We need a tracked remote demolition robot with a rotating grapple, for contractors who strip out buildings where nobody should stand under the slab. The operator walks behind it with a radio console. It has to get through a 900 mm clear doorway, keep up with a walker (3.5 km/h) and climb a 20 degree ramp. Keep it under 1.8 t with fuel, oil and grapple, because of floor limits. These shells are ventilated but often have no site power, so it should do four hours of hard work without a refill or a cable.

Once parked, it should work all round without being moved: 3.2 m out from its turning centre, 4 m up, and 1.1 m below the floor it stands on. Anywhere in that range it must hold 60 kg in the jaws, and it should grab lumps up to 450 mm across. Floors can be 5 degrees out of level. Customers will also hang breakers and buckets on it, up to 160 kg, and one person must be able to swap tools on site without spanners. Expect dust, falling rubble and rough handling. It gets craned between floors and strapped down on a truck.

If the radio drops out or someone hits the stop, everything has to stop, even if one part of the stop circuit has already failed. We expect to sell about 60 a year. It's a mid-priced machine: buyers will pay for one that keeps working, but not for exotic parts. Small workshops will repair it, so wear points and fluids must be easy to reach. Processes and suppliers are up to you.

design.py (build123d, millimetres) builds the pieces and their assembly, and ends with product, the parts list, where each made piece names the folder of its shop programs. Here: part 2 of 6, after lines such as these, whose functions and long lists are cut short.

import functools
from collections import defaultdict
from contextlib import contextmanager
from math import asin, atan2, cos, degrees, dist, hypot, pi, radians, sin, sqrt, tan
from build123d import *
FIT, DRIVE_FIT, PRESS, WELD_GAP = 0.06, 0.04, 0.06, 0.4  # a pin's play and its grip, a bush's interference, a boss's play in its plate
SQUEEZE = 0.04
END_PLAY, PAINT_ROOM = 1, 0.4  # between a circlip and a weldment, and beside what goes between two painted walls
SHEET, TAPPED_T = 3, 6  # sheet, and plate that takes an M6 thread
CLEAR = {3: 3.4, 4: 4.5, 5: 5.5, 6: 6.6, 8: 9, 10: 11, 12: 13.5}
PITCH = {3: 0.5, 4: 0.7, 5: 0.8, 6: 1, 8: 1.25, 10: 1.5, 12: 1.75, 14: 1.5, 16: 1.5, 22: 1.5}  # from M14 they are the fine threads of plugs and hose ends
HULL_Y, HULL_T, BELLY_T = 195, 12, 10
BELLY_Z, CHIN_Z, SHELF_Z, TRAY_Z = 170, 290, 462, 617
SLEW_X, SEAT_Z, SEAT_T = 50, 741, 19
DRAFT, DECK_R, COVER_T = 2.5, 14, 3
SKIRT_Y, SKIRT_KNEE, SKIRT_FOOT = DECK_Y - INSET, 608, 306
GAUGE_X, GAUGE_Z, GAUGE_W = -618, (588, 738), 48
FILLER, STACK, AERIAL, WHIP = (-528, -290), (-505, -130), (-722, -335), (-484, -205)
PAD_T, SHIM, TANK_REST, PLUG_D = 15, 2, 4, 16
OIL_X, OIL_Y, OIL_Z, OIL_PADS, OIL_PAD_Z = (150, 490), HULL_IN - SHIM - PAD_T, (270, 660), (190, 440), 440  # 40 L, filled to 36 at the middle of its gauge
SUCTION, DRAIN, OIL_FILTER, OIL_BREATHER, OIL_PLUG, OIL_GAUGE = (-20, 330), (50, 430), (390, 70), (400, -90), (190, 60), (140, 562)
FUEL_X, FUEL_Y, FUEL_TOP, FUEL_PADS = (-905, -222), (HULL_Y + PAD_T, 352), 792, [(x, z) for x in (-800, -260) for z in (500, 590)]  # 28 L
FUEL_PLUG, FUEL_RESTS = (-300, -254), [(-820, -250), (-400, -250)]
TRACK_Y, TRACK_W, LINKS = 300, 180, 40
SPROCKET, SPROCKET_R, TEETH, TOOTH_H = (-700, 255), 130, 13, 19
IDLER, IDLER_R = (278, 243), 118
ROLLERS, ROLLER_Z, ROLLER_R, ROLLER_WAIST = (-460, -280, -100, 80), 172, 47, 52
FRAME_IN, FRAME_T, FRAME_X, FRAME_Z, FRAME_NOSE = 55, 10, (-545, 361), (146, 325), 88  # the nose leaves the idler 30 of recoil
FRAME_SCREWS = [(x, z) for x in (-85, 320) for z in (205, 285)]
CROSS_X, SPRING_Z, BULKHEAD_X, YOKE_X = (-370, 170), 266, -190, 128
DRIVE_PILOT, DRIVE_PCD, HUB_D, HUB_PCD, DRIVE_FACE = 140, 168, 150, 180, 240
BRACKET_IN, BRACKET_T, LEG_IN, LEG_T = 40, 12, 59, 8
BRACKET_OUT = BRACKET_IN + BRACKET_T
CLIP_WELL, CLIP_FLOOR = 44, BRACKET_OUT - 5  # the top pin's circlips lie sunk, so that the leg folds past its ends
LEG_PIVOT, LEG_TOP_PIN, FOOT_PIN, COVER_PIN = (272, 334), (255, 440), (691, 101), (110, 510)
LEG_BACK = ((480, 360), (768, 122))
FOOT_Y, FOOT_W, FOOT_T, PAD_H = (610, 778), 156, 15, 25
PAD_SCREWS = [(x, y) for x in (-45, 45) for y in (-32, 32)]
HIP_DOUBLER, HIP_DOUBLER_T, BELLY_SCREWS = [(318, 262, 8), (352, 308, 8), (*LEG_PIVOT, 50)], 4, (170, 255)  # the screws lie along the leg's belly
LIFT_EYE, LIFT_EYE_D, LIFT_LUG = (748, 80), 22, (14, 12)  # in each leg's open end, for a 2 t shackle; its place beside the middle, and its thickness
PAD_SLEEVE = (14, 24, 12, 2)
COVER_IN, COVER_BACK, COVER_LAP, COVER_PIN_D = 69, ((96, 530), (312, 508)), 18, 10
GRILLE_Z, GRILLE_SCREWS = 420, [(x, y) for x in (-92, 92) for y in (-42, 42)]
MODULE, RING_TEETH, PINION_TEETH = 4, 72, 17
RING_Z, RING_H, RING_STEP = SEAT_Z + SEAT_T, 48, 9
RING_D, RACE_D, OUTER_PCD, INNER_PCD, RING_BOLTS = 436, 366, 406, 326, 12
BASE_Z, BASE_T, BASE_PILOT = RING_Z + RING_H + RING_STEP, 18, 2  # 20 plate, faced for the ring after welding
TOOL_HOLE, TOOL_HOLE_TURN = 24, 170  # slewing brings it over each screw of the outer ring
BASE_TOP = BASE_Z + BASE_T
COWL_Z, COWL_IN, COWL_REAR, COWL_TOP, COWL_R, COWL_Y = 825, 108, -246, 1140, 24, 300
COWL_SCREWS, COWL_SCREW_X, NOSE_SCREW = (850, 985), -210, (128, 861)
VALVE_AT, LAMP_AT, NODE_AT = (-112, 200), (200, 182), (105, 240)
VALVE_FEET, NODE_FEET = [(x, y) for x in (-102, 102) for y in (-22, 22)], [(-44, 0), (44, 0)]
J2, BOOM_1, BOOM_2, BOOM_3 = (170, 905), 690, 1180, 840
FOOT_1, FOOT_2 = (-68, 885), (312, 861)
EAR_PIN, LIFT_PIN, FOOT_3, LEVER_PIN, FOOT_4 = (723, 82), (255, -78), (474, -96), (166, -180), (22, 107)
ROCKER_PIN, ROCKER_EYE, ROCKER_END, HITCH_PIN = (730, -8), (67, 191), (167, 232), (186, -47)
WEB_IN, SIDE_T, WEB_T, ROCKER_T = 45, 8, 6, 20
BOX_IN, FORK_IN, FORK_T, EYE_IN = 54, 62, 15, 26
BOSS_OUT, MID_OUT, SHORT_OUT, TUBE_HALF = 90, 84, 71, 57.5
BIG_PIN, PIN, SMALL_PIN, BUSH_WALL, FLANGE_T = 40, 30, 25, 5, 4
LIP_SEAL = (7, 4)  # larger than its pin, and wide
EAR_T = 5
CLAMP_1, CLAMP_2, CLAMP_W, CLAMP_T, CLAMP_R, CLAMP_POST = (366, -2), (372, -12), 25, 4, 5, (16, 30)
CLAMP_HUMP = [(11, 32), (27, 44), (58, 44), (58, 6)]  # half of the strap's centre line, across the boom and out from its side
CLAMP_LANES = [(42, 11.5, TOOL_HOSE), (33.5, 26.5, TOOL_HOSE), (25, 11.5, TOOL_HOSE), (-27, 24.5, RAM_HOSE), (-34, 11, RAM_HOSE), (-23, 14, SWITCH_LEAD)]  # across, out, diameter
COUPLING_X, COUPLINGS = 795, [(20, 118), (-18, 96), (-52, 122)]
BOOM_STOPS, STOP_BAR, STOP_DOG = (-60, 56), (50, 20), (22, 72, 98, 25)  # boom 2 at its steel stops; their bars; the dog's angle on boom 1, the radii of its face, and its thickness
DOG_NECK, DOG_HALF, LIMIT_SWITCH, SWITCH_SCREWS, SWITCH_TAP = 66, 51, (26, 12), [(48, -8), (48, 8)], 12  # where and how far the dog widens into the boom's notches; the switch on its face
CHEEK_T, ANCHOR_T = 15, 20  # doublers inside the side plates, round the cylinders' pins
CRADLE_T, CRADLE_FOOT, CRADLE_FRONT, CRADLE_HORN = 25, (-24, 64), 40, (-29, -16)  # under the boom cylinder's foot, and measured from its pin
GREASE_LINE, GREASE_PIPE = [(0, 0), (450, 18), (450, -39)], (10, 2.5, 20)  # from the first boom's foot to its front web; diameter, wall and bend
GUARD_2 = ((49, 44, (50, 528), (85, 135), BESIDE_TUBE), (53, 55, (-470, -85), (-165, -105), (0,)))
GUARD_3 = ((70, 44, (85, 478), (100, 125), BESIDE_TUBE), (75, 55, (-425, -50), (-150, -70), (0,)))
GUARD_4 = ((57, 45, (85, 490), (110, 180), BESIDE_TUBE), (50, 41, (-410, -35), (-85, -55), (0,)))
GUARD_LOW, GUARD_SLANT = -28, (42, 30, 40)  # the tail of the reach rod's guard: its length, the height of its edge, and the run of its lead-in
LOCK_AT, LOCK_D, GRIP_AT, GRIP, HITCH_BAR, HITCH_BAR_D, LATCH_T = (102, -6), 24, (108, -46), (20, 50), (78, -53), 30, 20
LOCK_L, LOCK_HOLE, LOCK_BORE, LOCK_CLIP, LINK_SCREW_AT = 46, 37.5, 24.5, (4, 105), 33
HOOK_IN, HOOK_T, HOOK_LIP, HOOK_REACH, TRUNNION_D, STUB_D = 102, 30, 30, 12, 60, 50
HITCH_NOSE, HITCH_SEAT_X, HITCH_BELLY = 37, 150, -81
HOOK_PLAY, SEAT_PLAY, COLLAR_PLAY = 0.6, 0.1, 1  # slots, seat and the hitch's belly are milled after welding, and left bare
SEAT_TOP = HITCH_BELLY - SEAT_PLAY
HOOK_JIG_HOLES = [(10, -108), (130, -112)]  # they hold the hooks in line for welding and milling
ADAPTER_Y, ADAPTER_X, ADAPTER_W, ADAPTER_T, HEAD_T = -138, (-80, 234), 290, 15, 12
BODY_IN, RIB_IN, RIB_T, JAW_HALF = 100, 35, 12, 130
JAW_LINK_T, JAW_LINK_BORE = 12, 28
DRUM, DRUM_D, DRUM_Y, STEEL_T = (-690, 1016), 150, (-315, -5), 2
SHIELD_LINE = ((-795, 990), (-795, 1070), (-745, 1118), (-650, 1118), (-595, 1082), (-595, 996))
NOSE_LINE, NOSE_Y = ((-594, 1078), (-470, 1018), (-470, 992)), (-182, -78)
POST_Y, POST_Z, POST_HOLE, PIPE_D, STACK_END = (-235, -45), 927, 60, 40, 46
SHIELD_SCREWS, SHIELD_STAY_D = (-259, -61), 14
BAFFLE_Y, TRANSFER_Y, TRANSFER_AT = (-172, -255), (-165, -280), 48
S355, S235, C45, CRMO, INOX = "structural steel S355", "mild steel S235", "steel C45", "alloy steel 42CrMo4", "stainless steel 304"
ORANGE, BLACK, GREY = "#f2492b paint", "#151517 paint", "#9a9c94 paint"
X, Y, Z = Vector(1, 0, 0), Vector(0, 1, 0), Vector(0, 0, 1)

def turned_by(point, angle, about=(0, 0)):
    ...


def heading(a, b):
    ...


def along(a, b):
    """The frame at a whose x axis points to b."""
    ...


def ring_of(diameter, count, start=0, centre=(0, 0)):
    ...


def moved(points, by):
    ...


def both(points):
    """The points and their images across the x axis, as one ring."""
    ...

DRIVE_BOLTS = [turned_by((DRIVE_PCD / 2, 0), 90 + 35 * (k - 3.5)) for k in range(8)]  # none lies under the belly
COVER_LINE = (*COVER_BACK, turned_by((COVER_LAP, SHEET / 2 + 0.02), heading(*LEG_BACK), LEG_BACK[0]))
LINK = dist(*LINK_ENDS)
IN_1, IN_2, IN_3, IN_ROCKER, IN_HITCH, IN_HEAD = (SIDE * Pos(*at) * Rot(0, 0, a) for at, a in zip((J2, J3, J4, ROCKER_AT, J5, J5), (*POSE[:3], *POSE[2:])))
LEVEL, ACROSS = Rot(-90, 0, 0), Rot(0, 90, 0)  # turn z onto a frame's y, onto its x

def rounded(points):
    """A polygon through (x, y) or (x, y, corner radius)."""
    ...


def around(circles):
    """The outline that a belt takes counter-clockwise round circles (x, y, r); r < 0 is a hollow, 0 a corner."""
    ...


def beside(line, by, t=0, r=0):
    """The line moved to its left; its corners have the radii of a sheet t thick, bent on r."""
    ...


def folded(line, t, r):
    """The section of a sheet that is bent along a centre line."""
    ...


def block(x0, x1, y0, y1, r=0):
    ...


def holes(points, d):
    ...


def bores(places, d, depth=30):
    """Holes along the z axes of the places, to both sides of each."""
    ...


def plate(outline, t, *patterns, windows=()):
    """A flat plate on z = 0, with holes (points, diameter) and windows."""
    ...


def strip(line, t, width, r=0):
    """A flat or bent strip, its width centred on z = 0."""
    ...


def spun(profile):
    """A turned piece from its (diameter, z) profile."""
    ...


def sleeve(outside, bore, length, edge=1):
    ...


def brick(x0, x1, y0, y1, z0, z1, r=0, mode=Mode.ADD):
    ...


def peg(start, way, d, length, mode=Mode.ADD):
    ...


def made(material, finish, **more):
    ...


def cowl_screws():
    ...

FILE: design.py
# ---------------------------------------------------------------- tanks

GAUGE_PORTS = (632, 708)
OIL_PORTS = [(OIL_GAUGE[0], OIL_GAUGE[1] + z - GAUGE_PORTS[0]) for z in GAUGE_PORTS]  # the gauge is read through the left louvres


@made(S235, BLACK)
def make_oil_tank_shell():
    (x0, x1), (z0, z1), t = OIL_X, OIL_Z, SHEET / 2
    with BuildPart() as shell:
        add(strip([(x0 + t, z1 - TAPPED_T), (x0 + t, z0 + t), (x1, z0 + t)], SHEET, 2 * (OIL_Y - SHEET), SHEET))
        bores([Pos(x0, SUCTION[1], -SUCTION[0]) * ACROSS], 40 + WELD_GAP)
        bores([Pos(x0, DRAIN[1], -DRAIN[0]) * ACROSS], 18 + WELD_GAP)
        bores([Pos(OIL_PLUG[0], z0, -OIL_PLUG[1]) * LEVEL], PLUG_D + 2)
    return shell.part


@made(S235, BLACK)
def make_oil_tank_front():
    return plate(block(SHEET - OIL_Y, OIL_Y - SHEET, OIL_Z[0] + SHEET, OIL_Z[1] - TAPPED_T), SHEET, (OIL_PORTS, CLEAR[6]))


@made(S235, BLACK)
def make_oil_tank_side():
    (x0, x1), (z0, z1) = OIL_X, OIL_Z
    return plate(rounded([(x0, z0, 6), (x1, z0), (x1, z1 - TAPPED_T), (x0, z1 - TAPPED_T)]), SHEET)


FILTER_EARS, FILTER_BOWL, FILTER_INLET, BREATHER_EARS = ring_of(124, 2, 90), (88, 200), (70, 66), ring_of(66, 2)


@made(S235, BLACK)
def make_oil_tank_lid():
    return plate(block(*OIL_X, -OIL_Y, OIL_Y), TAPPED_T, ([OIL_FILTER], FILTER_BOWL[0] + 2), ([OIL_BREATHER], 41), (moved(FILTER_EARS, OIL_FILTER) + moved(BREATHER_EARS, OIL_BREATHER), 6))


@made(S235, BLACK)
def make_suction_pipe():
    return sleeve(40, 30, 60)


@made(S235, BLACK)
def make_drain_pipe():
    return sleeve(18, 12, 60, 0.5)


@made(S235, BLACK)
def make_tank_pad():
    return plate(block(-20, 20, -20, 20, 4), PAD_T, ([(0, 0)], 10))


@made(S235, BLACK)
def make_drain_boss():
    return plate(block(-18, 18, -18, 18, 8), PAD_T, ([(0, 0)], PLUG_D))


FUEL_LINE = [(FUEL_Y[0], FUEL_TOP), (FUEL_Y[0], SHELF_Z + TANK_REST), (SKIRT_FOOT - 8, SHELF_Z + TANK_REST), (FUEL_Y[1], 578), (FUEL_Y[1], FUEL_TOP)]
IN_FUEL = Plane((sum(FUEL_X) / 2, 0, 0), x_dir=-Y, z_dir=-X).location


@made(S235, BLACK)
def make_fuel_tank_wall():
    line = [p[:2] for p in beside(FUEL_LINE, SHEET / 2)]
    with BuildPart() as part:
        add(strip(line[:1] + [(line[1][0], line[1][1] + SHEET / 2)], SHEET, FUEL_X[1] - FUEL_X[0]))
    return part.part


@made(S235, BLACK)
def make_fuel_tank_shell():
    line = [p[:2] for p in beside(FUEL_LINE, SHEET / 2)]
    with BuildPart() as shell:
        add(strip([(FUEL_Y[0], line[1][1]), *line[2:]], SHEET, FUEL_X[1] - FUEL_X[0], SHEET))
        bores([Pos(FUEL_Y[1], z, sum(FUEL_X) / 2 - GAUGE_X) * ACROSS for z in GAUGE_PORTS], CLEAR[6])
        bores([Pos(-FUEL_PLUG[1], SHELF_Z, sum(FUEL_X) / 2 - FUEL_PLUG[0]) * LEVEL], PLUG_D + 2)
    return shell.part


@made(S235, BLACK)
def make_fuel_tank_end():
    return plate(rounded(FUEL_LINE), SHEET)


SENDER, SENDER_EARS = (-800, -280), ring_of(54, 2)


@made(S235, BLACK)
def make_fuel_tank_lid():
    return plate(block(FUEL_X[0] - SHEET, FUEL_X[1] + SHEET, -FUEL_Y[1], -FUEL_Y[0]), TAPPED_T, ([FILLER], 50), ([SENDER], 32), (moved(SENDER_EARS, SENDER), 6))


NECK_H = 140


@made(S235, BLACK)
def make_filler_neck():
    return spun([(50, 0), (60, 0), (60, NECK_H - 16), (57, NECK_H - 16), (57, NECK_H - 10), (60, NECK_H - 10), (60, NECK_H - 2), (57, NECK_H), (50, NECK_H)])


# ---------------------------------------------------------------- silencer

@made(INOX, "stainless steel")
def make_silencer_drum():
    with BuildPart() as drum:
        with BuildSketch():
            Circle(DRUM_D / 2)
            holes([(0, 0)], DRUM_D - 2 * STEEL_T)
        extrude(amount=DRUM_Y[1] - DRUM_Y[0])
        peg((0, 0, DRUM_Y[1] - STACK[1]), X, PIPE_D + WELD_GAP, DRUM_D, Mode.SUBTRACT)
    return drum.part


INLET_ANGLE, INLET_R = -12, 60


def silencer_end(*patterns):
    rim = [(*p, 0) for p in beside(list(SHIELD_LINE), 0)[::-1]]
    return plate(around([(*DRUM, DRUM_D / 2 + 3), *[(x, z, 0) for x, z, *_ in rim]]), STEEL_T, *patterns)


@made(INOX, "stainless steel")
def make_silencer_outlet_end():
    return silencer_end(([DRUM], PIPE_D + WELD_GAP))


@made(INOX, "stainless steel")
def make_silencer_blind_end():
    return silencer_end()


@made(INOX, "stainless steel")
def make_heat_shield():
    line = [p[:2] for p in beside(list(SHIELD_LINE), -STEEL_T / 2)]
    with BuildPart() as shield:
        add(strip(line, STEEL_T, DRUM_Y[1] - DRUM_Y[0], 3))
        bores([Pos(line[-1][0], DRUM[1], sum(DRUM_Y) / 2 - y) * ACROSS for y in SHIELD_SCREWS], CLEAR[6], 5)
        z = sum(DRUM_Y) / 2 - STACK[1]
        brick(line[-1][0] - 9, line[-1][0] + 9, line[-1][1] - 1, line[-1][1] + 32, z - 28, z + 28, mode=Mode.SUBTRACT)
    return shield.part


@made(INOX, "stainless steel")
def make_shield_nose():
    return strip(NOSE_LINE, STEEL_T, NOSE_Y[1] - NOSE_Y[0], 3)


@made(INOX, "stainless steel")
def make_shield_cheek():
    return plate(rounded([(SHIELD_LINE[-1][0], NOSE_LINE[0][1] + 1), *NOSE_LINE[1:], (SHIELD_LINE[-1][0], SHIELD_LINE[-1][1])]), STEEL_T)


def pipe(d, t, length):
    with BuildPart() as part:
        with BuildSketch():
            Circle(d / 2)
            holes([(0, 0)], d - 2 * t)
        extrude(amount=length)
    return part.part


TAIL_PIPE = 200


@made(INOX, "stainless steel")
def make_tail_pipe():
    return pipe(PIPE_D, STEEL_T, TAIL_PIPE)


def baffle(*patterns):
    """The gas crosses the middle chamber in the transfer pipe, turns in the end chamber, and comes back to the tail pipe's mouth; sparks drop out at the turns."""
    return plate(Face(Wire.make_circle((DRUM_D - WELD_GAP) / 2 - STEEL_T)), STEEL_T, ([(0, TRANSFER_AT)], PIPE_D + WELD_GAP), *patterns)


@made(INOX, "stainless steel")
def make_inlet_baffle():
    return baffle()


@made(INOX, "stainless steel")
def make_outlet_baffle():
    return baffle(([(0, 0)], PIPE_D + WELD_GAP), ([(0, -TRANSFER_AT)], 34), (mirrored([turned_by((TRANSFER_AT, 0), a) for a in (-30, -10, 10, 30)]), 8))


@made(INOX, "stainless steel")
def make_transfer_pipe():
    return pipe(PIPE_D, STEEL_T, TRANSFER_Y[0] - TRANSFER_Y[1])


SHIELD_STAY = SHIELD_LINE[-1][0] - STEEL_T - DRUM[0] - DRUM_D / 2


@made(INOX, "stainless steel")
def make_shield_stay():
    return pipe(SHIELD_STAY_D, (SHIELD_STAY_D - 6) / 2, SHIELD_STAY)


INLET_LINE = [(STACK[0], 850), (STACK[0], DRUM[1] + (STACK[0] - DRUM[0]) * tan(radians(INLET_ANGLE))), turned_by((30, 0), INLET_ANGLE, DRUM)]


@made(INOX, "stainless steel")
def make_inlet_pipe():
    with BuildPart() as inlet:
        with BuildLine() as path:
            FilletPolyline(*INLET_LINE, radius=INLET_R)
        with BuildSketch(Plane((*INLET_LINE[0], 0), z_dir=Y)):
            Circle(PIPE_D / 2)
            holes([(0, 0)], PIPE_D - 2 * STEEL_T)
        sweep(path=path.line)
    return inlet.part


@made(INOX, "stainless steel")
def make_silencer_foot():
    outline = rounded([(-16, POST_Z - 13, 4), (16, POST_Z - 13, 4), (40, DRUM[1] - 50), (-40, DRUM[1] - 50)])
    return plate(outline, 5, ([(0, DRUM[1])], DRUM_D), ([(0, POST_Z)], CLEAR[8]))


# ---------------------------------------------------------------- tracks

def track_wall(*patterns):
    (x0, x1), (z0, z1) = FRAME_X, FRAME_Z
    outline = rounded([(x0, z0, 12), (x1, z0, FRAME_NOSE), (x1, z1, FRAME_NOSE), (x0, z1, 12)])
    return plate(outline, FRAME_T, ([(x, ROLLER_Z) for x in ROLLERS], CLEAR[12]), *patterns)


@made(S355, BLACK)
def make_inner_track_wall():
    return track_wall()


@made(S355, BLACK)
def make_outer_track_wall():
    return track_wall((FRAME_SCREWS, 6), ([(-20, SPRING_Z - 10)], 70))  # the grease valve is reached here


@made(S235, BLACK)
def make_track_cover():
    return plate(rounded([(-100, 186, 6), (FRAME_X[1] - 6, 186, 48), (FRAME_X[1] - 6, 308, 72), (-100, 308, 6)]), SHEET, (FRAME_SCREWS, CLEAR[6]))


@made(S355, BLACK)
def make_track_frame_top():
    return plate(block(FRAME_X[0] + 15, YOKE_X + 20, -FRAME_IN, FRAME_IN), 8)


@made(S355, BLACK)
def make_spring_bulkhead():
    return plate(block(-FRAME_IN, FRAME_IN, -60, FRAME_Z[1] - 12 - SPRING_Z), 15, ([(0, 0)], 30.5))


@made(S355, BLACK)
def make_yoke_rail():
    return plate(block(YOKE_X + 15, IDLER[0] + 34, -6, 6), FRAME_T)


CROSS = (140, 100, 8)


@made(S355, BLACK)
def make_cross_member():
    w, h, t = CROSS
    return plate(block(-w / 2, w / 2, -h / 2, h / 2, 2 * t), TRACK_Y - FRAME_IN - FRAME_T - HULL_Y, windows=[block(t - w / 2, w / 2 - t, t - h / 2, h / 2 - t, t)])


@made(S355, BLACK)
def make_drive_ring():
    with BuildPart() as ring:
        add(sleeve(196, DRIVE_PILOT + 0.2, DRIVE_FACE - HULL_Y))
        bores(DRIVE_BOLTS, CLEAR[10], 60)
    return ring.part


@made("wear steel 450 HB", BLACK)
def make_sprocket():
    step = 360 / TEETH
    tooth = [(SPROCKET_R, -0.2, 6), (SPROCKET_R + TOOTH_H, -0.08, 3), (SPROCKET_R + TOOTH_H, 0.08, 3), (SPROCKET_R, 0.2, 6)]
    outline = rounded([(*turned_by((r, 0), (k + f) * step), edge) for k in range(TEETH) for r, f, edge in tooth])
    return plate(outline, 20, ([(0, 0)], HUB_D + 0.4), (ring_of(HUB_PCD, 9), CLEAR[10]))


def wheel(steps, plug):
    """A wheel that is alike on both sides, from (diameter, distance from the middle). The room between its two sealed bushes is filled with oil through a plug."""
    end = steps[-1][1]
    half = steps + [(SEAT + 2, end), (SEAT, end - 1)]
    with BuildPart() as part:
        add(spun([(d, -z) for d, z in half[::-1]] + half))
        bores([plug], 6, PLUG_TAP)
        bores([plug], 6 - PITCH[6], plug.position.length - PIN / 3)
    return part.part


IDLER_RIM, IDLER_HALF, ROLLER_HALF, YOKE_IN = 13, 39.5, FRAME_IN - 4.5, 44
PLUG_L, PLUG_TAP = 6, 9
ROLLER_PLUG, IDLER_PLUG = Pos(ROLLER_WAIST / 2, 0) * ACROSS, Pos(45, 0, 23) * Rot(0, 45, 0)  # in the waist, and in the middle of the hub's cone


@made(C45, BLACK)
def make_idler():
    return wheel([(2 * IDLER_R, IDLER_RIM - 3), (2 * IDLER_R - 6, IDLER_RIM), (110, IDLER_RIM), (70, 33), (70, IDLER_HALF)], IDLER_PLUG)


@made(C45, BLACK)
def make_roller():
    return wheel([(ROLLER_WAIST, 29), (2 * ROLLER_R, 29), (2 * ROLLER_R, ROLLER_HALF - 2), (2 * ROLLER_R - 4, ROLLER_HALF)], ROLLER_PLUG)


@made(CRMO, "steel")
def make_roller_axle():
    end = FRAME_IN - PAINT_ROOM / 2
    half = [(PIN - FIT, end - 1), (PIN - FIT - 2, end), (15, end), (13, end - 1)]
    return spun([(d, -z) for d, z in half[::-1]] + half)


@made(S355, BLACK)
def make_yoke_arm():
    return plate(rounded([(YOKE_X - IDLER[0], -29.5), (34, -29.5, 12), (34, 29.5, 12), (YOKE_X - IDLER[0], 29.5)]), 10, ([(0, 0)], PIN))


@made(S355, BLACK)
def make_yoke_bridge():
    return plate(block(-YOKE_IN, YOKE_IN, -45, 35), 15, ([(0, 0)], 30.5))


# ---------------------------------------------------------------- outriggers

def mirrored(points):
    return [(s * x, y) for x, y in points for s in (1, -1)]


@made(S355, BLACK)
def make_bracket_plate():
    half = [(*LEG_PIVOT, 48), (*LEG_TOP_PIN, 44), (160, 505, -22), (*COVER_PIN, 14), (76, 501, -20)]  # the cover's tail stops in the last hollow
    outline = around(half + [(-x, y, r) for x, y, r in half[::-1]])
    return plate(outline, BRACKET_T, (mirrored([LEG_PIVOT]), BRACKET_TUBE + WELD_GAP), (mirrored([LEG_TOP_PIN]), 56 + WELD_GAP), (mirrored([COVER_PIN]), COVER_PIN_D - DRIVE_FIT),
                 (moved(GRILLE_SCREWS, (0, GRILLE_Z)), 6), windows=[block(-75, 75, GRILLE_Z - 40, GRILLE_Z + 35, 12)])


@made(S355, BLACK)
def make_bracket_web():
    return strip([(-190, 345), (-160, 298), (160, 298), (190, 345)], 10, 2 * BRACKET_IN, 25)


@made(S235, BLACK)
def make_bracket_grille():
    slots = [block(-70, 70, y - 4, y + 4, 3) for y in range(-32, 33, 16)]
    return plate(block(-104, 104, -54, 54, 8), SHEET, (GRILLE_SCREWS, CLEAR[6]), windows=slots)


FOOT_TOP = PAD_H + FOOT_T
LEG_BELLY = (345, 232), (622, FOOT_TOP)


@made(S355, ORANGE)
def make_leg_side():
    outline = around([(*LEG_BELLY[1], 0), (LEG_BACK[1][0], FOOT_TOP, 0), (*LEG_BACK[1], 0), (*LEG_BACK[0], 0), (430, 350, 0), (400, 352, -20), (360, 345, 0), (*LEG_PIVOT, 54), (268, 277, 0)])
    return plate(outline, LEG_T, ([LEG_PIVOT], 84 + WELD_GAP), ([FOOT_PIN], 66 + WELD_GAP))


@made(S355, ORANGE)
def make_hip_doubler():
    return plate(around(HIP_DOUBLER), HIP_DOUBLER_T, ([LEG_PIVOT], 84 + WELD_GAP))


@made(S355, ORANGE)
def make_leg_back():
    a, b = beside(list(LEG_BACK), -WEB_T / 2)
    return strip([a, b], WEB_T, 2 * LEG_IN)


BELLY_LINE = beside(list(LEG_BELLY), 9)
UNDER_LEG = [along(*BELLY_LINE) * Pos(run, -WEB_T / 2) * Rot(90, 0, 0) for run in BELLY_SCREWS]


@made(S355, ORANGE)
def make_leg_belly():
    a, b = BELLY_LINE
    with BuildPart() as belly:
        add(strip([a, turned_by((-6, 0), heading(a, b), b)], WEB_T, 2 * LEG_IN))
        bores(UNDER_LEG, 6, 2 * WEB_T)
    return belly.part


@made(S355, ORANGE)
def make_lifting_lug():
    """Four slings lift the machine by its lowered legs; two of them bear it all, with 11 kN each."""
    a, b = beside(list(LEG_BACK), -WEB_T)
    under = lambda x: (x, a[1] + (b[1] - a[1]) * (x - a[0]) / (b[0] - a[0]))
    inner, outer = LIFT_EYE[0] - 24, LIFT_EYE[0] + 26
    return plate(rounded([(inner, FOOT_TOP), (outer, FOOT_TOP), (outer, b[1] - 16), b, under(inner)]), LIFT_LUG[1], ([LIFT_EYE], LIFT_EYE_D))


@made(S355, ORANGE)
def make_foot_plate():
    half = (FOOT_Y[1] - FOOT_Y[0]) / 2
    return plate(block(-half, half, -FOOT_W / 2, FOOT_W / 2, 14), FOOT_T, (PAD_SCREWS, 8))


@made("rubber NR", "black rubber")
def make_foot_pad():
    half = (FOOT_Y[1] - FOOT_Y[0]) / 2
    with BuildPart() as pad:
        extrude(block(-half, half, -FOOT_W / 2, FOOT_W / 2, 14), PAD_H)
        for at in PAD_SCREWS:
            peg(at, Z, PAD_SLEEVE[0] + 0.3, PAD_H, Mode.SUBTRACT)
            peg(at, Z, 25, PAD_H - PAD_SLEEVE[2], Mode.SUBTRACT)
    return pad.part


@made(S235, "zinc steel")
def make_pad_sleeve():  # the screw is drawn down on it, and not on the rubber
    d, rim, length, flange = PAD_SLEEVE
    return spun([(CLEAR[8], -length), (d, -length), (d, 0), (rim, 0), (rim, flange), (CLEAR[8], flange)])


@made(S235, ORANGE)
def make_leg_cover_top():
    return strip(COVER_LINE, SHEET, 2 * COVER_IN, 20)


@made(S235, ORANGE)
def make_leg_cover_side():
    (x0, z0), knee, tip = beside(list(COVER_LINE), SHEET / 2)
    outline = rounded([(x0, z0), (x0 - 3, 490, 6), (222, 484, 30), (262, 445, 30), (300, 398, 20), (338, 374, 20), (362, 346, 6), (388, 368, 20), (416, 366, 20), (440, 352), tip, (*knee[:2], 23)])  # its notch takes the foot's boss when the leg is folded
    return plate(outline, SHEET, ([COVER_PIN], COVER_PIN_D + 0.5))


# ---------------------------------------------------------------- bosses, bushes and pins

BIG_SEAT, SEAT = BIG_PIN + 2 * BUSH_WALL, PIN + 2 * BUSH_WALL
BIG_BOSS, BOSS, BRACKET_TUBE, LEG_TUBE_HALF, LEG_OUT, FOOT_OUT = 76, 60, 64, LEG_IN - 4.5, 80, 72
JAW_BOSS, JAW_BOSS_OUT = 52, BODY_IN - 4.5
JAW_BOSS_HALF = (JAW_BOSS_OUT - RIB_IN) / 2
NIPPLE_WELL = (20, 4)
LINK_WELL = BOSS - 2 * NIPPLE_WELL[1]


def greased(outside, seat, half):
    """A tube for two bushes, with a hole for the nipple that fills the room between them."""
    with BuildPart() as tube:
        add(sleeve(outside, seat, 2 * half))
        peg((0, 0, half), X, 6, outside, Mode.SUBTRACT)
    return tube.part


@made(S355, ORANGE)
def make_pivot_tube():
    return greased(BIG_BOSS, BIG_SEAT, TUBE_HALF)


@made(S355, ORANGE)
def make_link_tube():
    with BuildPart() as tube:
        add(greased(BOSS, SEAT, TUBE_HALF))
        peg((LINK_WELL / 2, 0, TUBE_HALF), X, *NIPPLE_WELL, Mode.SUBTRACT)
    return tube.part


@made(S355, ORANGE)
def make_fork_boss():
    return sleeve(BIG_BOSS, BIG_PIN, BOSS_OUT - FORK_IN)


@made(S355, ORANGE)
def make_long_boss():
    return sleeve(BOSS, PIN, BOSS_OUT - EYE_IN)


@made(S355, ORANGE)
def make_middle_boss():
    return sleeve(BOSS, PIN, MID_OUT - EYE_IN)


@made(S355, ORANGE)
def make_short_boss():
    return sleeve(BOSS, PIN, SHORT_OUT - EYE_IN)


@made(S355, ORANGE)
def make_rocker_boss():
    return sleeve(BOSS, PIN, BOSS_OUT - FORK_IN)


@made(S355, BLACK)
def make_bracket_tube():
    return greased(BRACKET_TUBE, BIG_SEAT, LEG_TUBE_HALF)


@made(S355, BLACK)
def make_bracket_boss():
    d, floor, length = 56, CLIP_FLOOR - EYE_IN, BRACKET_OUT - EYE_IN
    return spun([(PIN + 2, 0), (d - 2, 0), (d, 1), (d, length - 1), (d - 2, length), (CLIP_WELL, length), (CLIP_WELL, floor), (PIN + 2, floor), (PIN, floor - 1), (PIN, 1)])


@made(S355, ORANGE)
def make_leg_boss():
    return sleeve(84, BIG_PIN, LEG_OUT - LEG_IN)


@made(S355, ORANGE)
def make_foot_boss():
    return sleeve(66, PIN, FOOT_OUT - EYE_IN)


@made(S355, BLACK)
def make_jaw_boss():
    return greased(JAW_BOSS, SEAT, JAW_BOSS_HALF)


@made(S355, BLACK)
def make_body_boss():
    return sleeve(BOSS, PIN, 22)


def bush(pin, length):
    """The flange lies above z = 0, takes the thrust and holds the lip seal; a groove in the bore holds grease. The bore closes by SQUEEZE as it is pressed in."""
    d, rim, seal, m, pin = pin + 2 * BUSH_WALL + PRESS, pin + 20, pin + LIP_SEAL[0], -length / 2, pin + SQUEEZE
    floor = FLANGE_T - LIP_SEAL[1]
    return spun([(pin + 1, -length), (d - 1, -length), (d, 1.5 - length), (d, 0), (rim, 0), (rim, FLANGE_T - 0.5), (rim - 1, FLANGE_T), (seal + 1, FLANGE_T), (seal, FLANGE_T - 0.5), (seal, floor), (pin, floor),
                 (pin, m + 1.5), (pin + 2, m + 1.5), (pin + 2, m - 1.5), (pin, m - 1.5), (pin, 0.5 - length)])


@made("phosphor bronze", "bronze")
def make_bush_40():
    return bush(BIG_PIN, 36)


@made("phosphor bronze", "bronze")
def make_bush_30():
    return bush(PIN, 30)


WASHER_T, STUD, STUD_THREAD = 6, 33, (20, 1.5)


def shaft(half):
    """A pin that is alike at both ends, from (diameter, distance from the middle)."""
    return spun([(0, -half[-1][1]), *[(d, -z) for d, z in half[::-1]], *half, (0, half[-1][1])])


def drive_band(d, seat):
    """A drive fit in the boss where the pin enters: its greased bushes or eye turn on it, and it doesn't turn in the bosses."""
    return [(d - FIT, seat[0] + 1), (d + DRIVE_FIT, seat[0] + 1), (d + DRIVE_FIT, seat[1] - 1), (d - FIT, seat[1] - 1)]

def stud_pin(d, half, seat):
    """Each end has an M20 x 1.5 stud; washer and nut seat on its shoulder."""
    (size, pitch), relief = STUD_THREAD, 17.6
    tip = [(d - FIT, half - 1), (d - FIT - 2, half), (relief, half), (relief, half + 4), (size, half + 4), (size, half + STUD - pitch), (size - 2 * pitch, half + STUD), (0, half + STUD)]
    return spun([(size, -z) for size, z in tip[::-1]] + drive_band(d, seat) + tip)


CLIPS = {40: (1.75, 37.5, 50), 30: (1.5, 28.6, 39), 25: (1.2, 23.9, 33), 10: (1, 9.6, 16)}  # DIN 471: thickness, groove, outside
PIN_WASHERS = {40: (56, 6), 30: (44, 5)}  # ISO 8738


def clip_end(d, run, half):
    t, groove, _ = CLIPS[d]
    end = half + t + 4.1
    return [(run, half), (groove, half), (groove, half + t + 0.1), (run, half + t + 0.1), (run, end - 1), (run - 2, end), (0, end)]


def clip_pin(d, half, seat):
    """A circlip groove at each end, END_PLAY outside what it holds."""
    tip = clip_end(d, d - FIT, half + END_PLAY)
    return spun([(size, -z) for size, z in tip[::-1]] + drive_band(d, seat) + tip)


def plain_pin(half):
    return shaft([(PIN - FIT, half - 1), (PIN - FIT - 2, half)])


TILT_OUT, JAW_OUT, HOOK_OUT = SHORT_OUT + EAR_T + 1, BODY_IN + 22, HOOK_IN + HOOK_T
RIB_OUT = RIB_IN + RIB_T
JAW_LINK_OUT, SHORT_SEAT = RIB_OUT + JAW_LINK_T + 0.4, (SHORT_OUT - 24, SHORT_OUT - 2)


@made(CRMO, "zinc steel")
def make_boom_pin():
    return stud_pin(BIG_PIN, BOSS_OUT, (FORK_IN + 1, BOSS_OUT - 2))


@made(CRMO, "zinc steel")
def make_long_pin():
    return stud_pin(PIN, BOSS_OUT, (FORK_IN, MID_OUT - 1))


@made(CRMO, "zinc steel")
def make_tilt_pin():
    return stud_pin(PIN, TILT_OUT, SHORT_SEAT)


@made(CRMO, "zinc steel")
def make_short_pin():
    return stud_pin(PIN, SHORT_OUT, SHORT_SEAT)


@made(CRMO, "zinc steel")
def make_jaw_pin():
    return stud_pin(PIN, JAW_OUT, (BODY_IN, JAW_OUT - 2))


@made(CRMO, "blackened steel")
def make_leg_pin():
    return clip_pin(BIG_PIN, LEG_OUT + PIN_WASHERS[BIG_PIN][1], (LEG_IN, LEG_OUT))


@made(CRMO, "blackened steel")
def make_foot_pin():
    return clip_pin(PIN, FOOT_OUT + PIN_WASHERS[PIN][1], (FOOT_OUT - 20, FOOT_OUT))


@made(CRMO, "zinc steel")
def make_bracket_pin():
    return clip_pin(PIN, CLIP_FLOOR, (CLIP_FLOOR - 20, CLIP_FLOOR))


@made(CRMO, "zinc steel")
def make_hitch_pin():
    return clip_pin(BIG_PIN, HOOK_OUT + 1, (HOOK_OUT - 20, HOOK_OUT))


@made(CRMO, "zinc steel")
def make_crank_pin():
    return clip_pin(SMALL_PIN, RIB_OUT, (RIB_IN, RIB_OUT))


@made(CRMO, "zinc steel")
def make_jaw_link_pin():
    return clip_pin(SMALL_PIN, JAW_LINK_OUT, (RIB_IN, RIB_OUT))


@made("hardened shaft steel", "zinc steel")
def make_cover_pin():
    """Ground bar, driven into both plates of the bracket."""
    return shaft(clip_end(COVER_PIN_D, COVER_PIN_D, COVER_IN + SHEET + END_PLAY)[:-1])


@made(S235, "zinc steel")
def make_cover_spacer():
    return sleeve(20, COVER_PIN_D + 0.2, COVER_IN - BRACKET_OUT - 0.5, 0.5)


@made(CRMO, "steel")
def make_idler_axle():
    return plain_pin(FRAME_IN - 0.5)


@made(CRMO, "steel")
def make_link_pin():
    """A screw in each side of the hitch enters a cross hole, so it stays when the latches are off."""
    with BuildPart() as pin:
        add(plain_pin(FORK_IN + FORK_T + LATCH_T - 0.5))
        bores([Pos(0, 0, s * (FORK_IN + FORK_T / 2)) * ACROSS for s in (1, -1)], CLEAR[6])
    return pin.part


# ---------------------------------------------------------------- turret

def gear_outline(teeth, outer, inner, thin, root=0):
    """Involute teeth of 20 degrees between two radii, thinned at the pitch circle."""
    pitch = MODULE * teeth / 2
    base = pitch * cos(radians(20))
    involute = lambda r: sqrt(max(r * r / base / base - 1, 0)) - atan2(sqrt(max(r * r - base * base, 0)), base)
    half = lambda r: degrees((pi * MODULE / 2 - thin) / 2 / pitch + involute(pitch) - involute(r))
    start = max(base, inner)
    radii = [start + (outer - start) * k / 4 for k in range(5)]
    edges = []
    for k in range(teeth):
        at = lambda r, side, k=k: turned_by((r, 0), 360 * k / teeth + side * half(r))
        for side in (-1, 1):
            edges.append(Edge.make_spline([Vector(*at(r, side)) for r in radii]))
            edges += [Edge.make_line(at(inner, side), at(start, side))] if inner < start else []
        edges += [Edge.make_three_point_arc(at(outer, -1), at(outer, 0), at(outer, 1)), Edge.make_three_point_arc(at(inner, 1), turned_by((inner, 0), 360 * (k + 0.5) / teeth), at(inner, -1, k + 1))]
    face = Face(Wire.combine(edges)[0])
    return face.fillet_2d(root, [v for v in face.vertices() if hypot(v.X, v.Y) < inner + 0.01]) if root else face


PINION_W, BACKLASH = 38, 0.3
SPLINES, PINION_BORE, SPLINE_D, SPLINE_W, SPLINE_R = 6, 26, 32, 6, 0.5  # ISO 14 spline 6 x 26 x 32
PINION_Z = RING_Z + 10


def splines(tip=0, flank=0):
    """The hub's grooves, or, less the play at tip and flank, the shaft's teeth."""
    return [Rot(0, 0, 360 * k / SPLINES) * block(PINION_BORE / 4, SPLINE_D / 2 - tip, flank - SPLINE_W / 2, SPLINE_W / 2 - flank, SPLINE_R) for k in range(SPLINES)]


@made("case-hardening steel 16MnCr5", "steel")
def make_slew_pinion():
    pitch = MODULE * PINION_TEETH / 2
    return plate(gear_outline(PINION_TEETH, pitch + MODULE, pitch - 1.25 * MODULE, BACKLASH, MODULE / 2), PINION_W, ([(0, 0)], PINION_BORE), windows=splines())


def image(points):
    return [(x, s * y) for x, y in points for s in (-1, 1)]


SWIVEL_ARM, SPINDLE_HEAD = [(0, -48), (0, 48)], (27, 17)
TOOL_HOLE_AT = turned_by((OUTER_PCD / 2, 0), TOOL_HOLE_TURN, (SLEW_X, 0))


@made(S355, ORANGE)
def make_turret_base():
    half = [(COWL_REAR + 8, 294, 12), (20, 294, 200), (170, 272, 200), (292, 212, 100), (324, 112, 20), (FOOT_2[0] + 42, 62, 10), (FOOT_2[0] + 42, 29), (FOOT_2[0] - 36, 29, 10)]
    with BuildPart() as base:
        with BuildSketch(Plane.XY.offset(-BASE_PILOT)):
            add(rounded(both(half)))
            holes([(SLEW_X, 0)], 68)
            holes(ring_of(INNER_PCD, RING_BOLTS, 15, (SLEW_X, 0)), CLEAR[12])
            holes(image(moved(VALVE_FEET, VALVE_AT)) + moved(NODE_FEET, NODE_AT) + moved(SWIVEL_ARM, (SLEW_X, 0)), 6)
            holes([TOOL_HOLE_AT], TOOL_HOLE)
            holes(image([(LAMP_AT[0] - 32, LAMP_AT[1])]), 8)
            holes(image([tuple((tab_place() * Pos(TAB_FOOT, 0)).position)[:2]]), 6)
        extrude(amount=BASE_PILOT + BASE_T)
        peg((SLEW_X, 0), -Z, RACE_D, BASE_PILOT, Mode.SUBTRACT)
    return base.part


@made(S355, ORANGE)
def make_turret_cheek():
    outline = around([(-150, BASE_TOP, 0), (FOOT_2[0] - 27, BASE_TOP, 0), (FOOT_2[0] - 37, BASE_TOP + 36, 10), (*J2, 56), (55, 1000, -70), (*FOOT_1, 46)])
    return plate(outline, FORK_T, ([J2], BIG_BOSS + WELD_GAP), ([FOOT_1], BOSS + WELD_GAP), windows=[block(14, 112, BASE_TOP - 20, BASE_TOP + 42, 12)])  # the hoses' way


@made(S355, ORANGE)
def make_turret_cradle():
    """It props the overhanging boss at the boom cylinder's foot; the welder bevels its seat for a groove weld. Its rear horn stops short of a ring screw's way."""
    floor = BASE_TOP - FOOT_1[1]
    outline = rounded([*[(x, floor) for x in CRADLE_FOOT], (CRADLE_FRONT, 0), (0, 0), (0, CRADLE_HORN[1]), CRADLE_HORN])
    return plate(outline, CRADLE_T, ([(0, 0)], BOSS + WELD_GAP))


LUG_T = 20


@made(S355, ORANGE)
def make_turret_lug():
    """Its tail is welded to the cheek, which carries the lift cylinder's force back to the ring."""
    x, z = FOOT_2
    outline = around([(x - 90, BASE_TOP, 0), (x + 36, BASE_TOP, 0), (x, z, 39), (x - 56, z + 18, -14), (x - 90, z + 2, 0)])
    return plate(outline, LUG_T, ([FOOT_2], 44 + WELD_GAP))


@made(S355, ORANGE)
def make_lug_boss():
    return sleeve(44, PIN, SHORT_OUT - EYE_IN)


POST_T, POST_W, TAB_FOOT, COWL_GAP = 10, 24, -24, 0.45


@made(S235, ORANGE)
def make_cowl_post():
    lean = radians(DRAFT)
    rise, foot = (COWL_SCREWS[1] - COWL_SCREWS[0]) / cos(lean), (COWL_SCREWS[0] - BASE_TOP - (COVER_T + COWL_GAP + POST_T) * sin(lean)) / cos(lean)
    return plate(block(-POST_W / 2, POST_W / 2, -foot, rise + 14), POST_T, ([(0, 0), (0, rise)], 6))


@functools.cache
def tab_place():
    """On the base, under the right cowl's nose screw; x points out."""
    screw = cowl_screws()[2] * Pos(0, 0, -COVER_T - COWL_GAP - SHEET / 2)
    out = screw.z_axis.direction
    return Plane((screw.position.X, screw.position.Y, BASE_TOP), x_dir=(out.X, out.Y, 0), z_dir=Z).location


@made(S235, "zinc steel")
def make_cowl_tab():
    screw = tab_place().inverse() * cowl_screws()[2] * Pos(0, 0, -COVER_T - COWL_GAP - SHEET / 2)
    at = lambda up: ((point := (screw * Pos(0, up)).position).X, point.Z)
    knee = at((SHEET / 2 - screw.position.Z) / screw.y_axis.direction.Z)
    with BuildPart() as tab:
        extrude(Plane.XZ * folded([(TAB_FOOT - 9, SHEET / 2), knee, at(9)], SHEET, SHEET), 9, both=True)
        bores([screw], CLEAR[6], 5)
        bores([(TAB_FOOT, 0)], CLEAR[6], 5)
    return tab.part


# ---------------------------------------------------------------- booms

def pin_holes(big=(), small=()):
    return [(list(points), d + WELD_GAP) for points, d in ((big, BIG_BOSS), (small, BOSS)) if points]


def on_dog(out, back):
    """A corner beside the stop dog: out from the knee, and behind the face that is struck."""
    return *turned_by((out, back), STOP_DOG[0], (BOOM_1, 0)), 0


BOOM_1_BELLY, BOOM_1_TIP = (240, 0, 60), 56
HORN = [on_dog(DOG_NECK, 0), on_dog(DOG_NECK, STOP_DOG[3]), on_dog(*STOP_DOG[2:]), (*EAR_PIN, 40)]  # the dog lies in its notch, and the ear stands behind it


@made(S355, ORANGE)
def make_boom_1_side():
    outline = around([(0, 0, 48), BOOM_1_BELLY, (BOOM_1, 0, BOOM_1_TIP), *HORN, (520, 302, -250)])
    return plate(outline, SIDE_T, *pin_holes([(0, 0), (BOOM_1, 0)], [EAR_PIN]))


@made(S355, ORANGE)
def make_boom_1_front():
    with BuildPart() as web:
        add(strip([(25, -34), (BOOM_1 - 25, -34)], WEB_T, 2 * WEB_IN))  # set back, so that the lift cylinder nests in it
        bores([Pos(*GREASE_LINE[2]) * LEVEL], GREASE_PIPE[0] + WELD_GAP)
    return web.part


@made(S355, ORANGE)
def make_boom_1_back():
    return strip([(20, 40), (BOOM_1 - 60, 41)], WEB_T, 2 * WEB_IN)


GREASE_TURN = heading(*GREASE_LINE[:2])
GREASE_PATH = [turned_by((BIG_BOSS / 2, 0), GREASE_TURN), *GREASE_LINE[1:]]


@made(S235, ORANGE)
def make_grease_pipe():
    """It runs inside the first boom, so that the foot's bushes are greased from above the cowls."""
    d, wall, radius = GREASE_PIPE
    with BuildPart() as duct:
        with BuildLine() as path:
            FilletPolyline(*GREASE_PATH, radius=radius)
        with BuildSketch(Plane((*GREASE_PATH[0], 0), z_dir=turned_by((1, 0), GREASE_TURN))):
            Circle(d / 2)
            holes([(0, 0)], d - 2 * wall)
        sweep(path=path.line)
        peg(GREASE_PATH[2], Y, 6, PLUG_TAP, Mode.SUBTRACT)
    return duct.part


@made(S355, ORANGE)
def make_knee_cheek():
    """It ties the ear's boss to the knee's tube, and its horn stands behind the stop dog."""
    outline = around([(BOOM_1 - 105, 0, 14), (BOOM_1 - 40, -26, 0), (BOOM_1, -10, 0), on_dog(40, -38), *HORN, (BOOM_1 - 28, 72, 14), (BOOM_1 - 72, 50, -24)])
    return plate(outline, CHEEK_T, *pin_holes([(BOOM_1, 0)], [EAR_PIN]))


@made(S355, ORANGE)
def make_stop_dog():
    """Its stem stands on the tube between the cheeks, and its arms bear on the horns of cheeks and sides: 152 kN when the lift cylinder relieves."""
    (*_, tip, t), stem = STOP_DOG, WEB_IN - CHEEK_T - WELD_GAP / 2
    with BuildPart() as dog:
        add(plate(rounded(both([(BIG_BOSS / 2, stem), (DOG_NECK, stem), (DOG_NECK, DOG_HALF), (tip, DOG_HALF)])), t))
        for at in SWITCH_SCREWS:
            peg(at, Z, 4, SWITCH_TAP, Mode.SUBTRACT)
    return dog.part


@made(S355, ORANGE)
def make_stop_bar():
    return plate(block(0, STOP_BAR[0], -BOX_IN, BOX_IN), STOP_BAR[1])


def stop_places():
    """The dog on the first boom, and the second boom's two bars: one meets the dog as the arm straightens, one lies on the first boom's edges as it folds."""
    (angle, root, *_), (folded_at, straight_at) = STOP_DOG, BOOM_STOPS
    knee = IN_1 * Pos(BOOM_1, 0)
    edge = Rot(0, 0, degrees(asin((BOOM_1_BELLY[2] - BOOM_1_TIP) / (BOOM_1 - BOOM_1_BELLY[0])))) * Pos(-120, -BOOM_1_TIP - STOP_BAR[1])
    return knee * Rot(0, 0, angle) * LEVEL, knee * Rot(0, 0, angle - straight_at - 90) * Pos(0, root) * LEVEL, knee * Rot(0, 0, -folded_at) * edge * LEVEL


BOX_TOP, BOX_FLOOR, BOX_ROOT, BOX_END, BOOM_2_HOLLOW = 45, -38, 55, 1090, (355, -420, -300)


@made(S355, ORANGE)
def make_boom_2_side():
    outline = around([(BOX_ROOT, BOX_TOP, 0), (BOX_ROOT, -50, 0), (*LIFT_PIN, 44), BOOM_2_HOLLOW, (*FOOT_3, 42), (680, -252, -200), (BOX_END, -50, 0), (BOX_END, BOX_TOP, 0)])
    return plate(outline, SIDE_T, *pin_holes(small=[LIFT_PIN, FOOT_3]))


@made(S355, ORANGE)
def make_boom_2_top():
    return strip([(92, BOX_TOP - 8), (BOX_END - 8, BOX_TOP - 8)], WEB_T, 2 * BOX_IN)


@made(S355, ORANGE)
def make_boom_2_bottom():
    return strip([(135, BOX_FLOOR), (BOX_END - 55, BOX_FLOOR)], WEB_T, 2 * BOX_IN)


@made(S355, ORANGE)
def make_anchor_cheek():
    """It takes the bosses of the lift and reach cylinders, and is welded along the box's floor; its hollows clear their barrels."""
    floor = BOX_FLOOR - WEB_T / 2
    outline = around([(190, floor, 0), (190, floor - 10, 0), (*LIFT_PIN, 39), (318, -116, -24), (375, -90, 26), (*FOOT_3, 38), (539, -84, -26), (585, floor - 10, 0), (585, floor, 0)])
    return plate(outline, ANCHOR_T, *pin_holes(small=[LIFT_PIN, FOOT_3]))


@made(S355, ORANGE)
def make_boom_2_belly():
    """It ties the two cheeks together between the cylinders' eyes."""
    return strip([(364, -105), (432, -116)], WEB_T, 2 * (BOX_IN - ANCHOR_T))


@made(S355, ORANGE)
def make_root_fork():
    return plate(around([(0, 0, 50), (185, -30, 14), (225, 24, 14)]), FORK_T, *pin_holes([(0, 0)]))


@made(S355, ORANGE)
def make_tip_fork():
    return plate(around([(0, 0, 49), (-150, 20, 18), (-225, 0, 20), (-150, -25, 18)]), FORK_T, *pin_holes([(0, 0)]))


@made(S355, ORANGE)
def make_coupling_guard():
    return plate(block(770, 1065, -150, 150, 30), 5)


DEFLECTOR, DEFLECTOR_W, DEFLECTOR_H = ((347, 170), (490, 53)), 100, 48


@made(S235, "#4b5262 paint")
def make_deflector():
    """A channel; x runs along its back, and its flanges stand on the boom's top plate."""
    length, slope, z = dist(*DEFLECTOR), radians(-heading(*DEFLECTOR)), (DEFLECTOR_W - SHEET) / 2
    toe = (DEFLECTOR[1][1] - BOX_TOP + 8 - WEB_T / 2) / cos(slope)
    with BuildPart() as part:
        extrude(Plane.ZY * folded([(-z, -DEFLECTOR_H), (-z, -SHEET / 2), (z, -SHEET / 2), (z, -DEFLECTOR_H)], SHEET, SHEET), length, dir=X)
        flange = rounded([(0, 1), (0, -9), (30, -DEFLECTOR_H), (length - (DEFLECTOR_H - toe) / tan(slope), -DEFLECTOR_H), (length, -toe), (length, 1)])
        extrude(flange, DEFLECTOR_W, both=True, mode=Mode.INTERSECT)
    return part.part


@made(S355, ORANGE)
def make_coupling_bracket():
    outline = rounded([(BOX_TOP - 4, FORK_IN), (BOX_TOP - 4, 146, 10), (-78, 146, 20), (-78, 90, 15), (-48, FORK_IN)])
    return plate(outline, WEB_T, (COUPLINGS, 22.5))


CLAMP_LINE = [(-x, y) for x, y in CLAMP_HUMP[::-1]] + CLAMP_HUMP


@made(S235, ORANGE)
def make_hose_clamp():
    """One screw draws it down on its post, and its two humps on their liners."""
    with BuildPart() as strap:
        add(strip(CLAMP_LINE, CLAMP_T, CLAMP_W, CLAMP_R))
        bores([Pos(0, CLAMP_POST[1]) * LEVEL], CLEAR[8], 2 * CLAMP_T)
    return strap.part


@made(S235, ORANGE)
def make_clamp_post():
    d, height = CLAMP_POST
    return plate(Face(Wire.make_circle(d / 2)), height, ([(0, 0)], 8))


def liner(lanes):
    """It fills a hump and grips the hoses; its slit opens to lay them in."""
    _, (x0, y0, _), (x1, y1, r1), (x2, y2, r2), _ = beside([(0, CLAMP_HUMP[0][1]), *CLAMP_HUMP], -CLAMP_T / 2, CLAMP_T, CLAMP_R)
    inner = CLAMP_POST[0] / 2 + 2
    hoses = sorted([(abs(x), y, d / 2) for x, y, d in lanes], key=lambda hose: heading((30, 16), hose))
    slit = max(hoses)[0]
    with BuildPart() as part:
        with BuildSketch():
            add(rounded([(inner, 0), (x2, 0), (x2, y2, r2), (x1, y1, r1), (x0, y0), (inner, y0)]))
            add(around(hoses), mode=Mode.SUBTRACT)
            add(block(slit - 1, slit + 1, -1, 10), mode=Mode.SUBTRACT)
        extrude(amount=CLAMP_W)
    return part.part


@made("rubber NR", "black rubber")
def make_tool_hose_liner():
    return liner(CLAMP_LANES[:3])


@made("rubber NR", "black rubber")
def make_ram_hose_liner():
    return liner(CLAMP_LANES[3:])


@made(S355, ORANGE)
def make_boom_3_side():
    outline = around([(*LEVER_PIN, 42), (410, -256, -200), (*ROCKER_PIN, 46), (BOOM_3, 0, 47), (270, 244, -200), (*FOOT_4, 41), (0, 0, 52)])
    return plate(outline, SIDE_T, *pin_holes([(0, 0), (BOOM_3, 0)], [LEVER_PIN, FOOT_4, ROCKER_PIN]))


BOOM_3_TOP, BOOM_3_RIB = [(32, 35), (BOOM_3 - 30, 37)], [(42, -24), (218, -126)]


@made(S355, ORANGE)
def make_boom_3_top():
    return strip(BOOM_3_TOP, WEB_T, 2 * WEB_IN)


@made(S355, ORANGE)
def make_boom_3_bottom():
    return strip([(228, -128), (335, -46), (ROCKER_PIN[0] - 4, -42)], WEB_T, 2 * WEB_IN, 120)


@made(S355, ORANGE)
def make_boom_3_rib():
    return strip(BOOM_3_RIB, WEB_T, 2 * WEB_IN)


def on_web(line, run, by):
    """A corner beside a web: along it from its start, and to the left of its middle."""
    return *turned_by((run, by), heading(*line), line[0]), 0


@made(S355, ORANGE)
def make_lever_cheek():
    """It takes the reach cylinder's boss, and is welded along the rib."""
    face = -WEB_T / 2
    outline = around([on_web(BOOM_3_RIB, 200, face), on_web(BOOM_3_RIB, 50, face), on_web(BOOM_3_RIB, 50, face - 12), (*LEVER_PIN, 39)])
    return plate(outline, CHEEK_T, *pin_holes(small=[LEVER_PIN]))


@made(S355, ORANGE)
def make_tilt_cheek():
    """It takes the tilt cylinder's boss, and is welded to the tube and along the top web."""
    face = WEB_T / 2
    outline = around([(-44, 20, 0), (0, 0, 0), on_web(BOOM_3_TOP, 0, face), on_web(BOOM_3_TOP, 110, face), on_web(BOOM_3_TOP, 110, face + 10), (86, 90, -24), (*FOOT_4, 38)])
    return plate(outline, CHEEK_T, *pin_holes([(0, 0)], [FOOT_4]))


@made(S355, ORANGE)
def make_rocker():
    outline = around([(0, 0, 39), (220, 24, -174), (*ROCKER_END, 39), (*ROCKER_EYE, 41), (190, 35, 228)])
    return plate(outline, ROCKER_T, *pin_holes(small=[(0, 0), ROCKER_EYE, ROCKER_END]))


@made(S355, ORANGE)
def make_link_side():
    return plate(block(14, LINK - 14, -24, 24), SIDE_T, ([(0, 0), (LINK, 0)], BOSS + WELD_GAP))


@made(S355, ORANGE)
def make_link_web():
    return strip([(24.1, 0), (LINK - 24.1, 0)], WEB_T, 48)


# ---------------------------------------------------------------- cylinder guards

def guard_screws(size):
    return [(x, across) for x in size[3] for across in size[4]] if size else []


def guard(size, window=None, slant=None):
    half, web, (x0, x1), *_ = size
    z, y = half - SHEET / 2, web + SHEET / 2
    with BuildPart() as part:
        extrude(Plane.ZY.offset(-x0) * folded([(-z, GUARD_LOW), (-z, y), (z, y), (z, GUARD_LOW)], SHEET, 4), x1 - x0, dir=X)
        bores([Pos(x, web, across) * LEVEL for x, across in guard_screws(size)], CLEAR[5])
        if window:
            extrude(block(window - 28, window + 28, -8, 14, 9), half + 1, both=True, mode=Mode.SUBTRACT)
        if slant:
            tail, edge, run = slant
            extrude(rounded([(x0, GUARD_LOW), (x0 + tail + run, GUARD_LOW), (x0 + tail, edge), (x0, edge)]), half + 1, both=True, mode=Mode.SUBTRACT)
    return part.part


@made(S235, BLACK)
def make_lift_barrel_guard():
    return guard(GUARD_2[0])


@made(S235, BLACK)
def make_lift_rod_guard():
    return guard(GUARD_2[1])


@made(S235, BLACK)
def make_reach_barrel_guard():
    return guard(GUARD_3[0])


@made(S235, BLACK)
def make_reach_rod_guard():
    return guard(GUARD_3[1], slant=GUARD_SLANT)


@made(S235, BLACK)
def make_tilt_barrel_guard():
    return guard(GUARD_4[0])


@made(S235, BLACK)
def make_tilt_rod_guard():
    return guard(GUARD_4[1], -135)


def guard_ear(step, knee):
    """A joggled strap: z = 0 lies on the guard, its eye rides on the pin."""
    z = EAR_T / 2
    with BuildPart() as ear:
        extrude(Plane.XZ * folded([(-30, z + step), (knee, z + step), (knee + 34, z), (knee + 84, z)], EAR_T, 6), 26, both=True)
        extrude(around([(0, 0, 24), (knee + 85, -24, 0), (knee + 85, 24, 0)]), 50, both=True, mode=Mode.INTERSECT)
        bores([(0, 0)], PIN + 0.6, 50)
    return ear.part


@made(S235, BLACK)
def make_guard_ear():
    return guard_ear(MID_OUT + 0.5 - GUARD_3[0][0], 46)


@made(S235, BLACK)
def make_lift_guard_ear():
    return guard_ear(MID_OUT + 0.5 - GUARD_2[1][0], 116)


# ---------------------------------------------------------------- quick hitch and adapter

@made(S355, GREY)
def make_hitch_side():
    x, y = HITCH_PIN
    outline = around([(0, 0, HITCH_NOSE), (*HITCH_BAR, HITCH_BAR[1] - HITCH_BELLY), (x, y, y - HITCH_BELLY), (*LOCK_AT, 26)])
    with BuildPart() as side:
        add(plate(outline, FORK_T, ([(0, 0)], TRUNNION_D + WELD_GAP), ([HITCH_BAR], HITCH_BAR_D + WELD_GAP), ([HITCH_PIN], PIN), ([LOCK_AT], LOCK_BORE), windows=[block(x + LINK_SCREW_AT, x + 50, y - 20, y + 20)]))
        peg((x, y, FORK_T / 2), X, 6, LINK_SCREW_AT, Mode.SUBTRACT)  # for the screw that keeps the link pin
    return side.part


@made(S355, GREY)
def make_hitch_bar():
    return shaft([(HITCH_BAR_D, FORK_IN + FORK_T - 1), (HITCH_BAR_D - 2, FORK_IN + FORK_T)])


@made(S355, GREY)
def make_trunnion():
    d, collar, end = TRUNNION_D, HOOK_IN - COLLAR_PLAY - FORK_IN, HOOK_OUT + 1 - FORK_IN
    return spun([(BIG_PIN + 2, 0), (d - 2, 0), (d, 1), (d, FORK_T), (d + 10, FORK_T), (d + 10, collar), (d, collar), (d, end - 2), (d - 4, end), (BIG_PIN + 2, end), (BIG_PIN, end - 1), (BIG_PIN, 1)])


@made(S355, GREY)
def make_latch():
    """Its fork slides onto the link pin, which takes the stub's load across the hitch; the lock pin takes what acts along it."""
    (x, y), r = HITCH_PIN, PIN / 2 + 0.25
    outline = around([(*LOCK_AT, 23), (*GRIP_AT, 20), (x, y, 31)])
    return plate(outline, LATCH_T, ([LOCK_AT], LOCK_BORE), windows=[rounded([(x - r, y - r, r), (x + 40, y - r), (x + 40, y + r), (x - r, y + r, r)])])


@made(S355, GREY)
def make_latch_grip():
    d, length = GRIP
    return spun([(0, 0), (d - 2, 0), (d, 1), (d, length - 2), (d - 4, length), (0, length)])


@made(S355, GREY)
def make_latch_stub():
    """Its collar lies behind the hook, and keeps the latch flat on the hitch."""
    face = FORK_IN + FORK_T + LATCH_T
    collar, length = HOOK_IN - COLLAR_PLAY - face, HOOK_OUT - 1 - face
    return spun([(0, 0), (STUB_D + 10, 0), (STUB_D + 12, 1), (STUB_D + 12, collar), (STUB_D, collar), (STUB_D, length - 2), (STUB_D - 4, length), (0, length)])


@made(S355, BLACK)
def make_hook_plate():
    """The tilt cylinder puts up to 24 kN on each hook, which makes 208 MPa in its throat."""
    (x, y), r, s = HITCH_PIN, (TRUNNION_D + HOOK_PLAY) / 2, (STUB_D + HOOK_PLAY) / 2
    back, tip = x + s + 41, x - HOOK_REACH
    outline = rounded([(ADAPTER_X[0] + 6, ADAPTER_Y), (ADAPTER_X[1] - 2, ADAPTER_Y), (back, y - s - 20, 40), (back, y + s + HOOK_LIP, 50), (tip, y + s + HOOK_LIP, 8), (tip, y + s), (x + s, y + s, s), (x + s, y - s, s),
                       (x - 8, y - s, 3), (x - 14, -88, 10), (70, -88, 60), (12, -r, 6), (-r, -r, r), (-r, r, r), (HOOK_REACH, r), (HOOK_REACH, r + HOOK_LIP, 10), (-82, r + HOOK_LIP, 70)])
    return plate(outline, HOOK_T, (HOOK_JIG_HOLES, CLEAR[8]))


@made(S355, BLACK)
def make_hitch_seat():
    """The hitch comes down on it just where the latches fit."""
    return plate(block(-HOOK_IN, HOOK_IN, ADAPTER_Y, SEAT_TOP), ADAPTER_T)
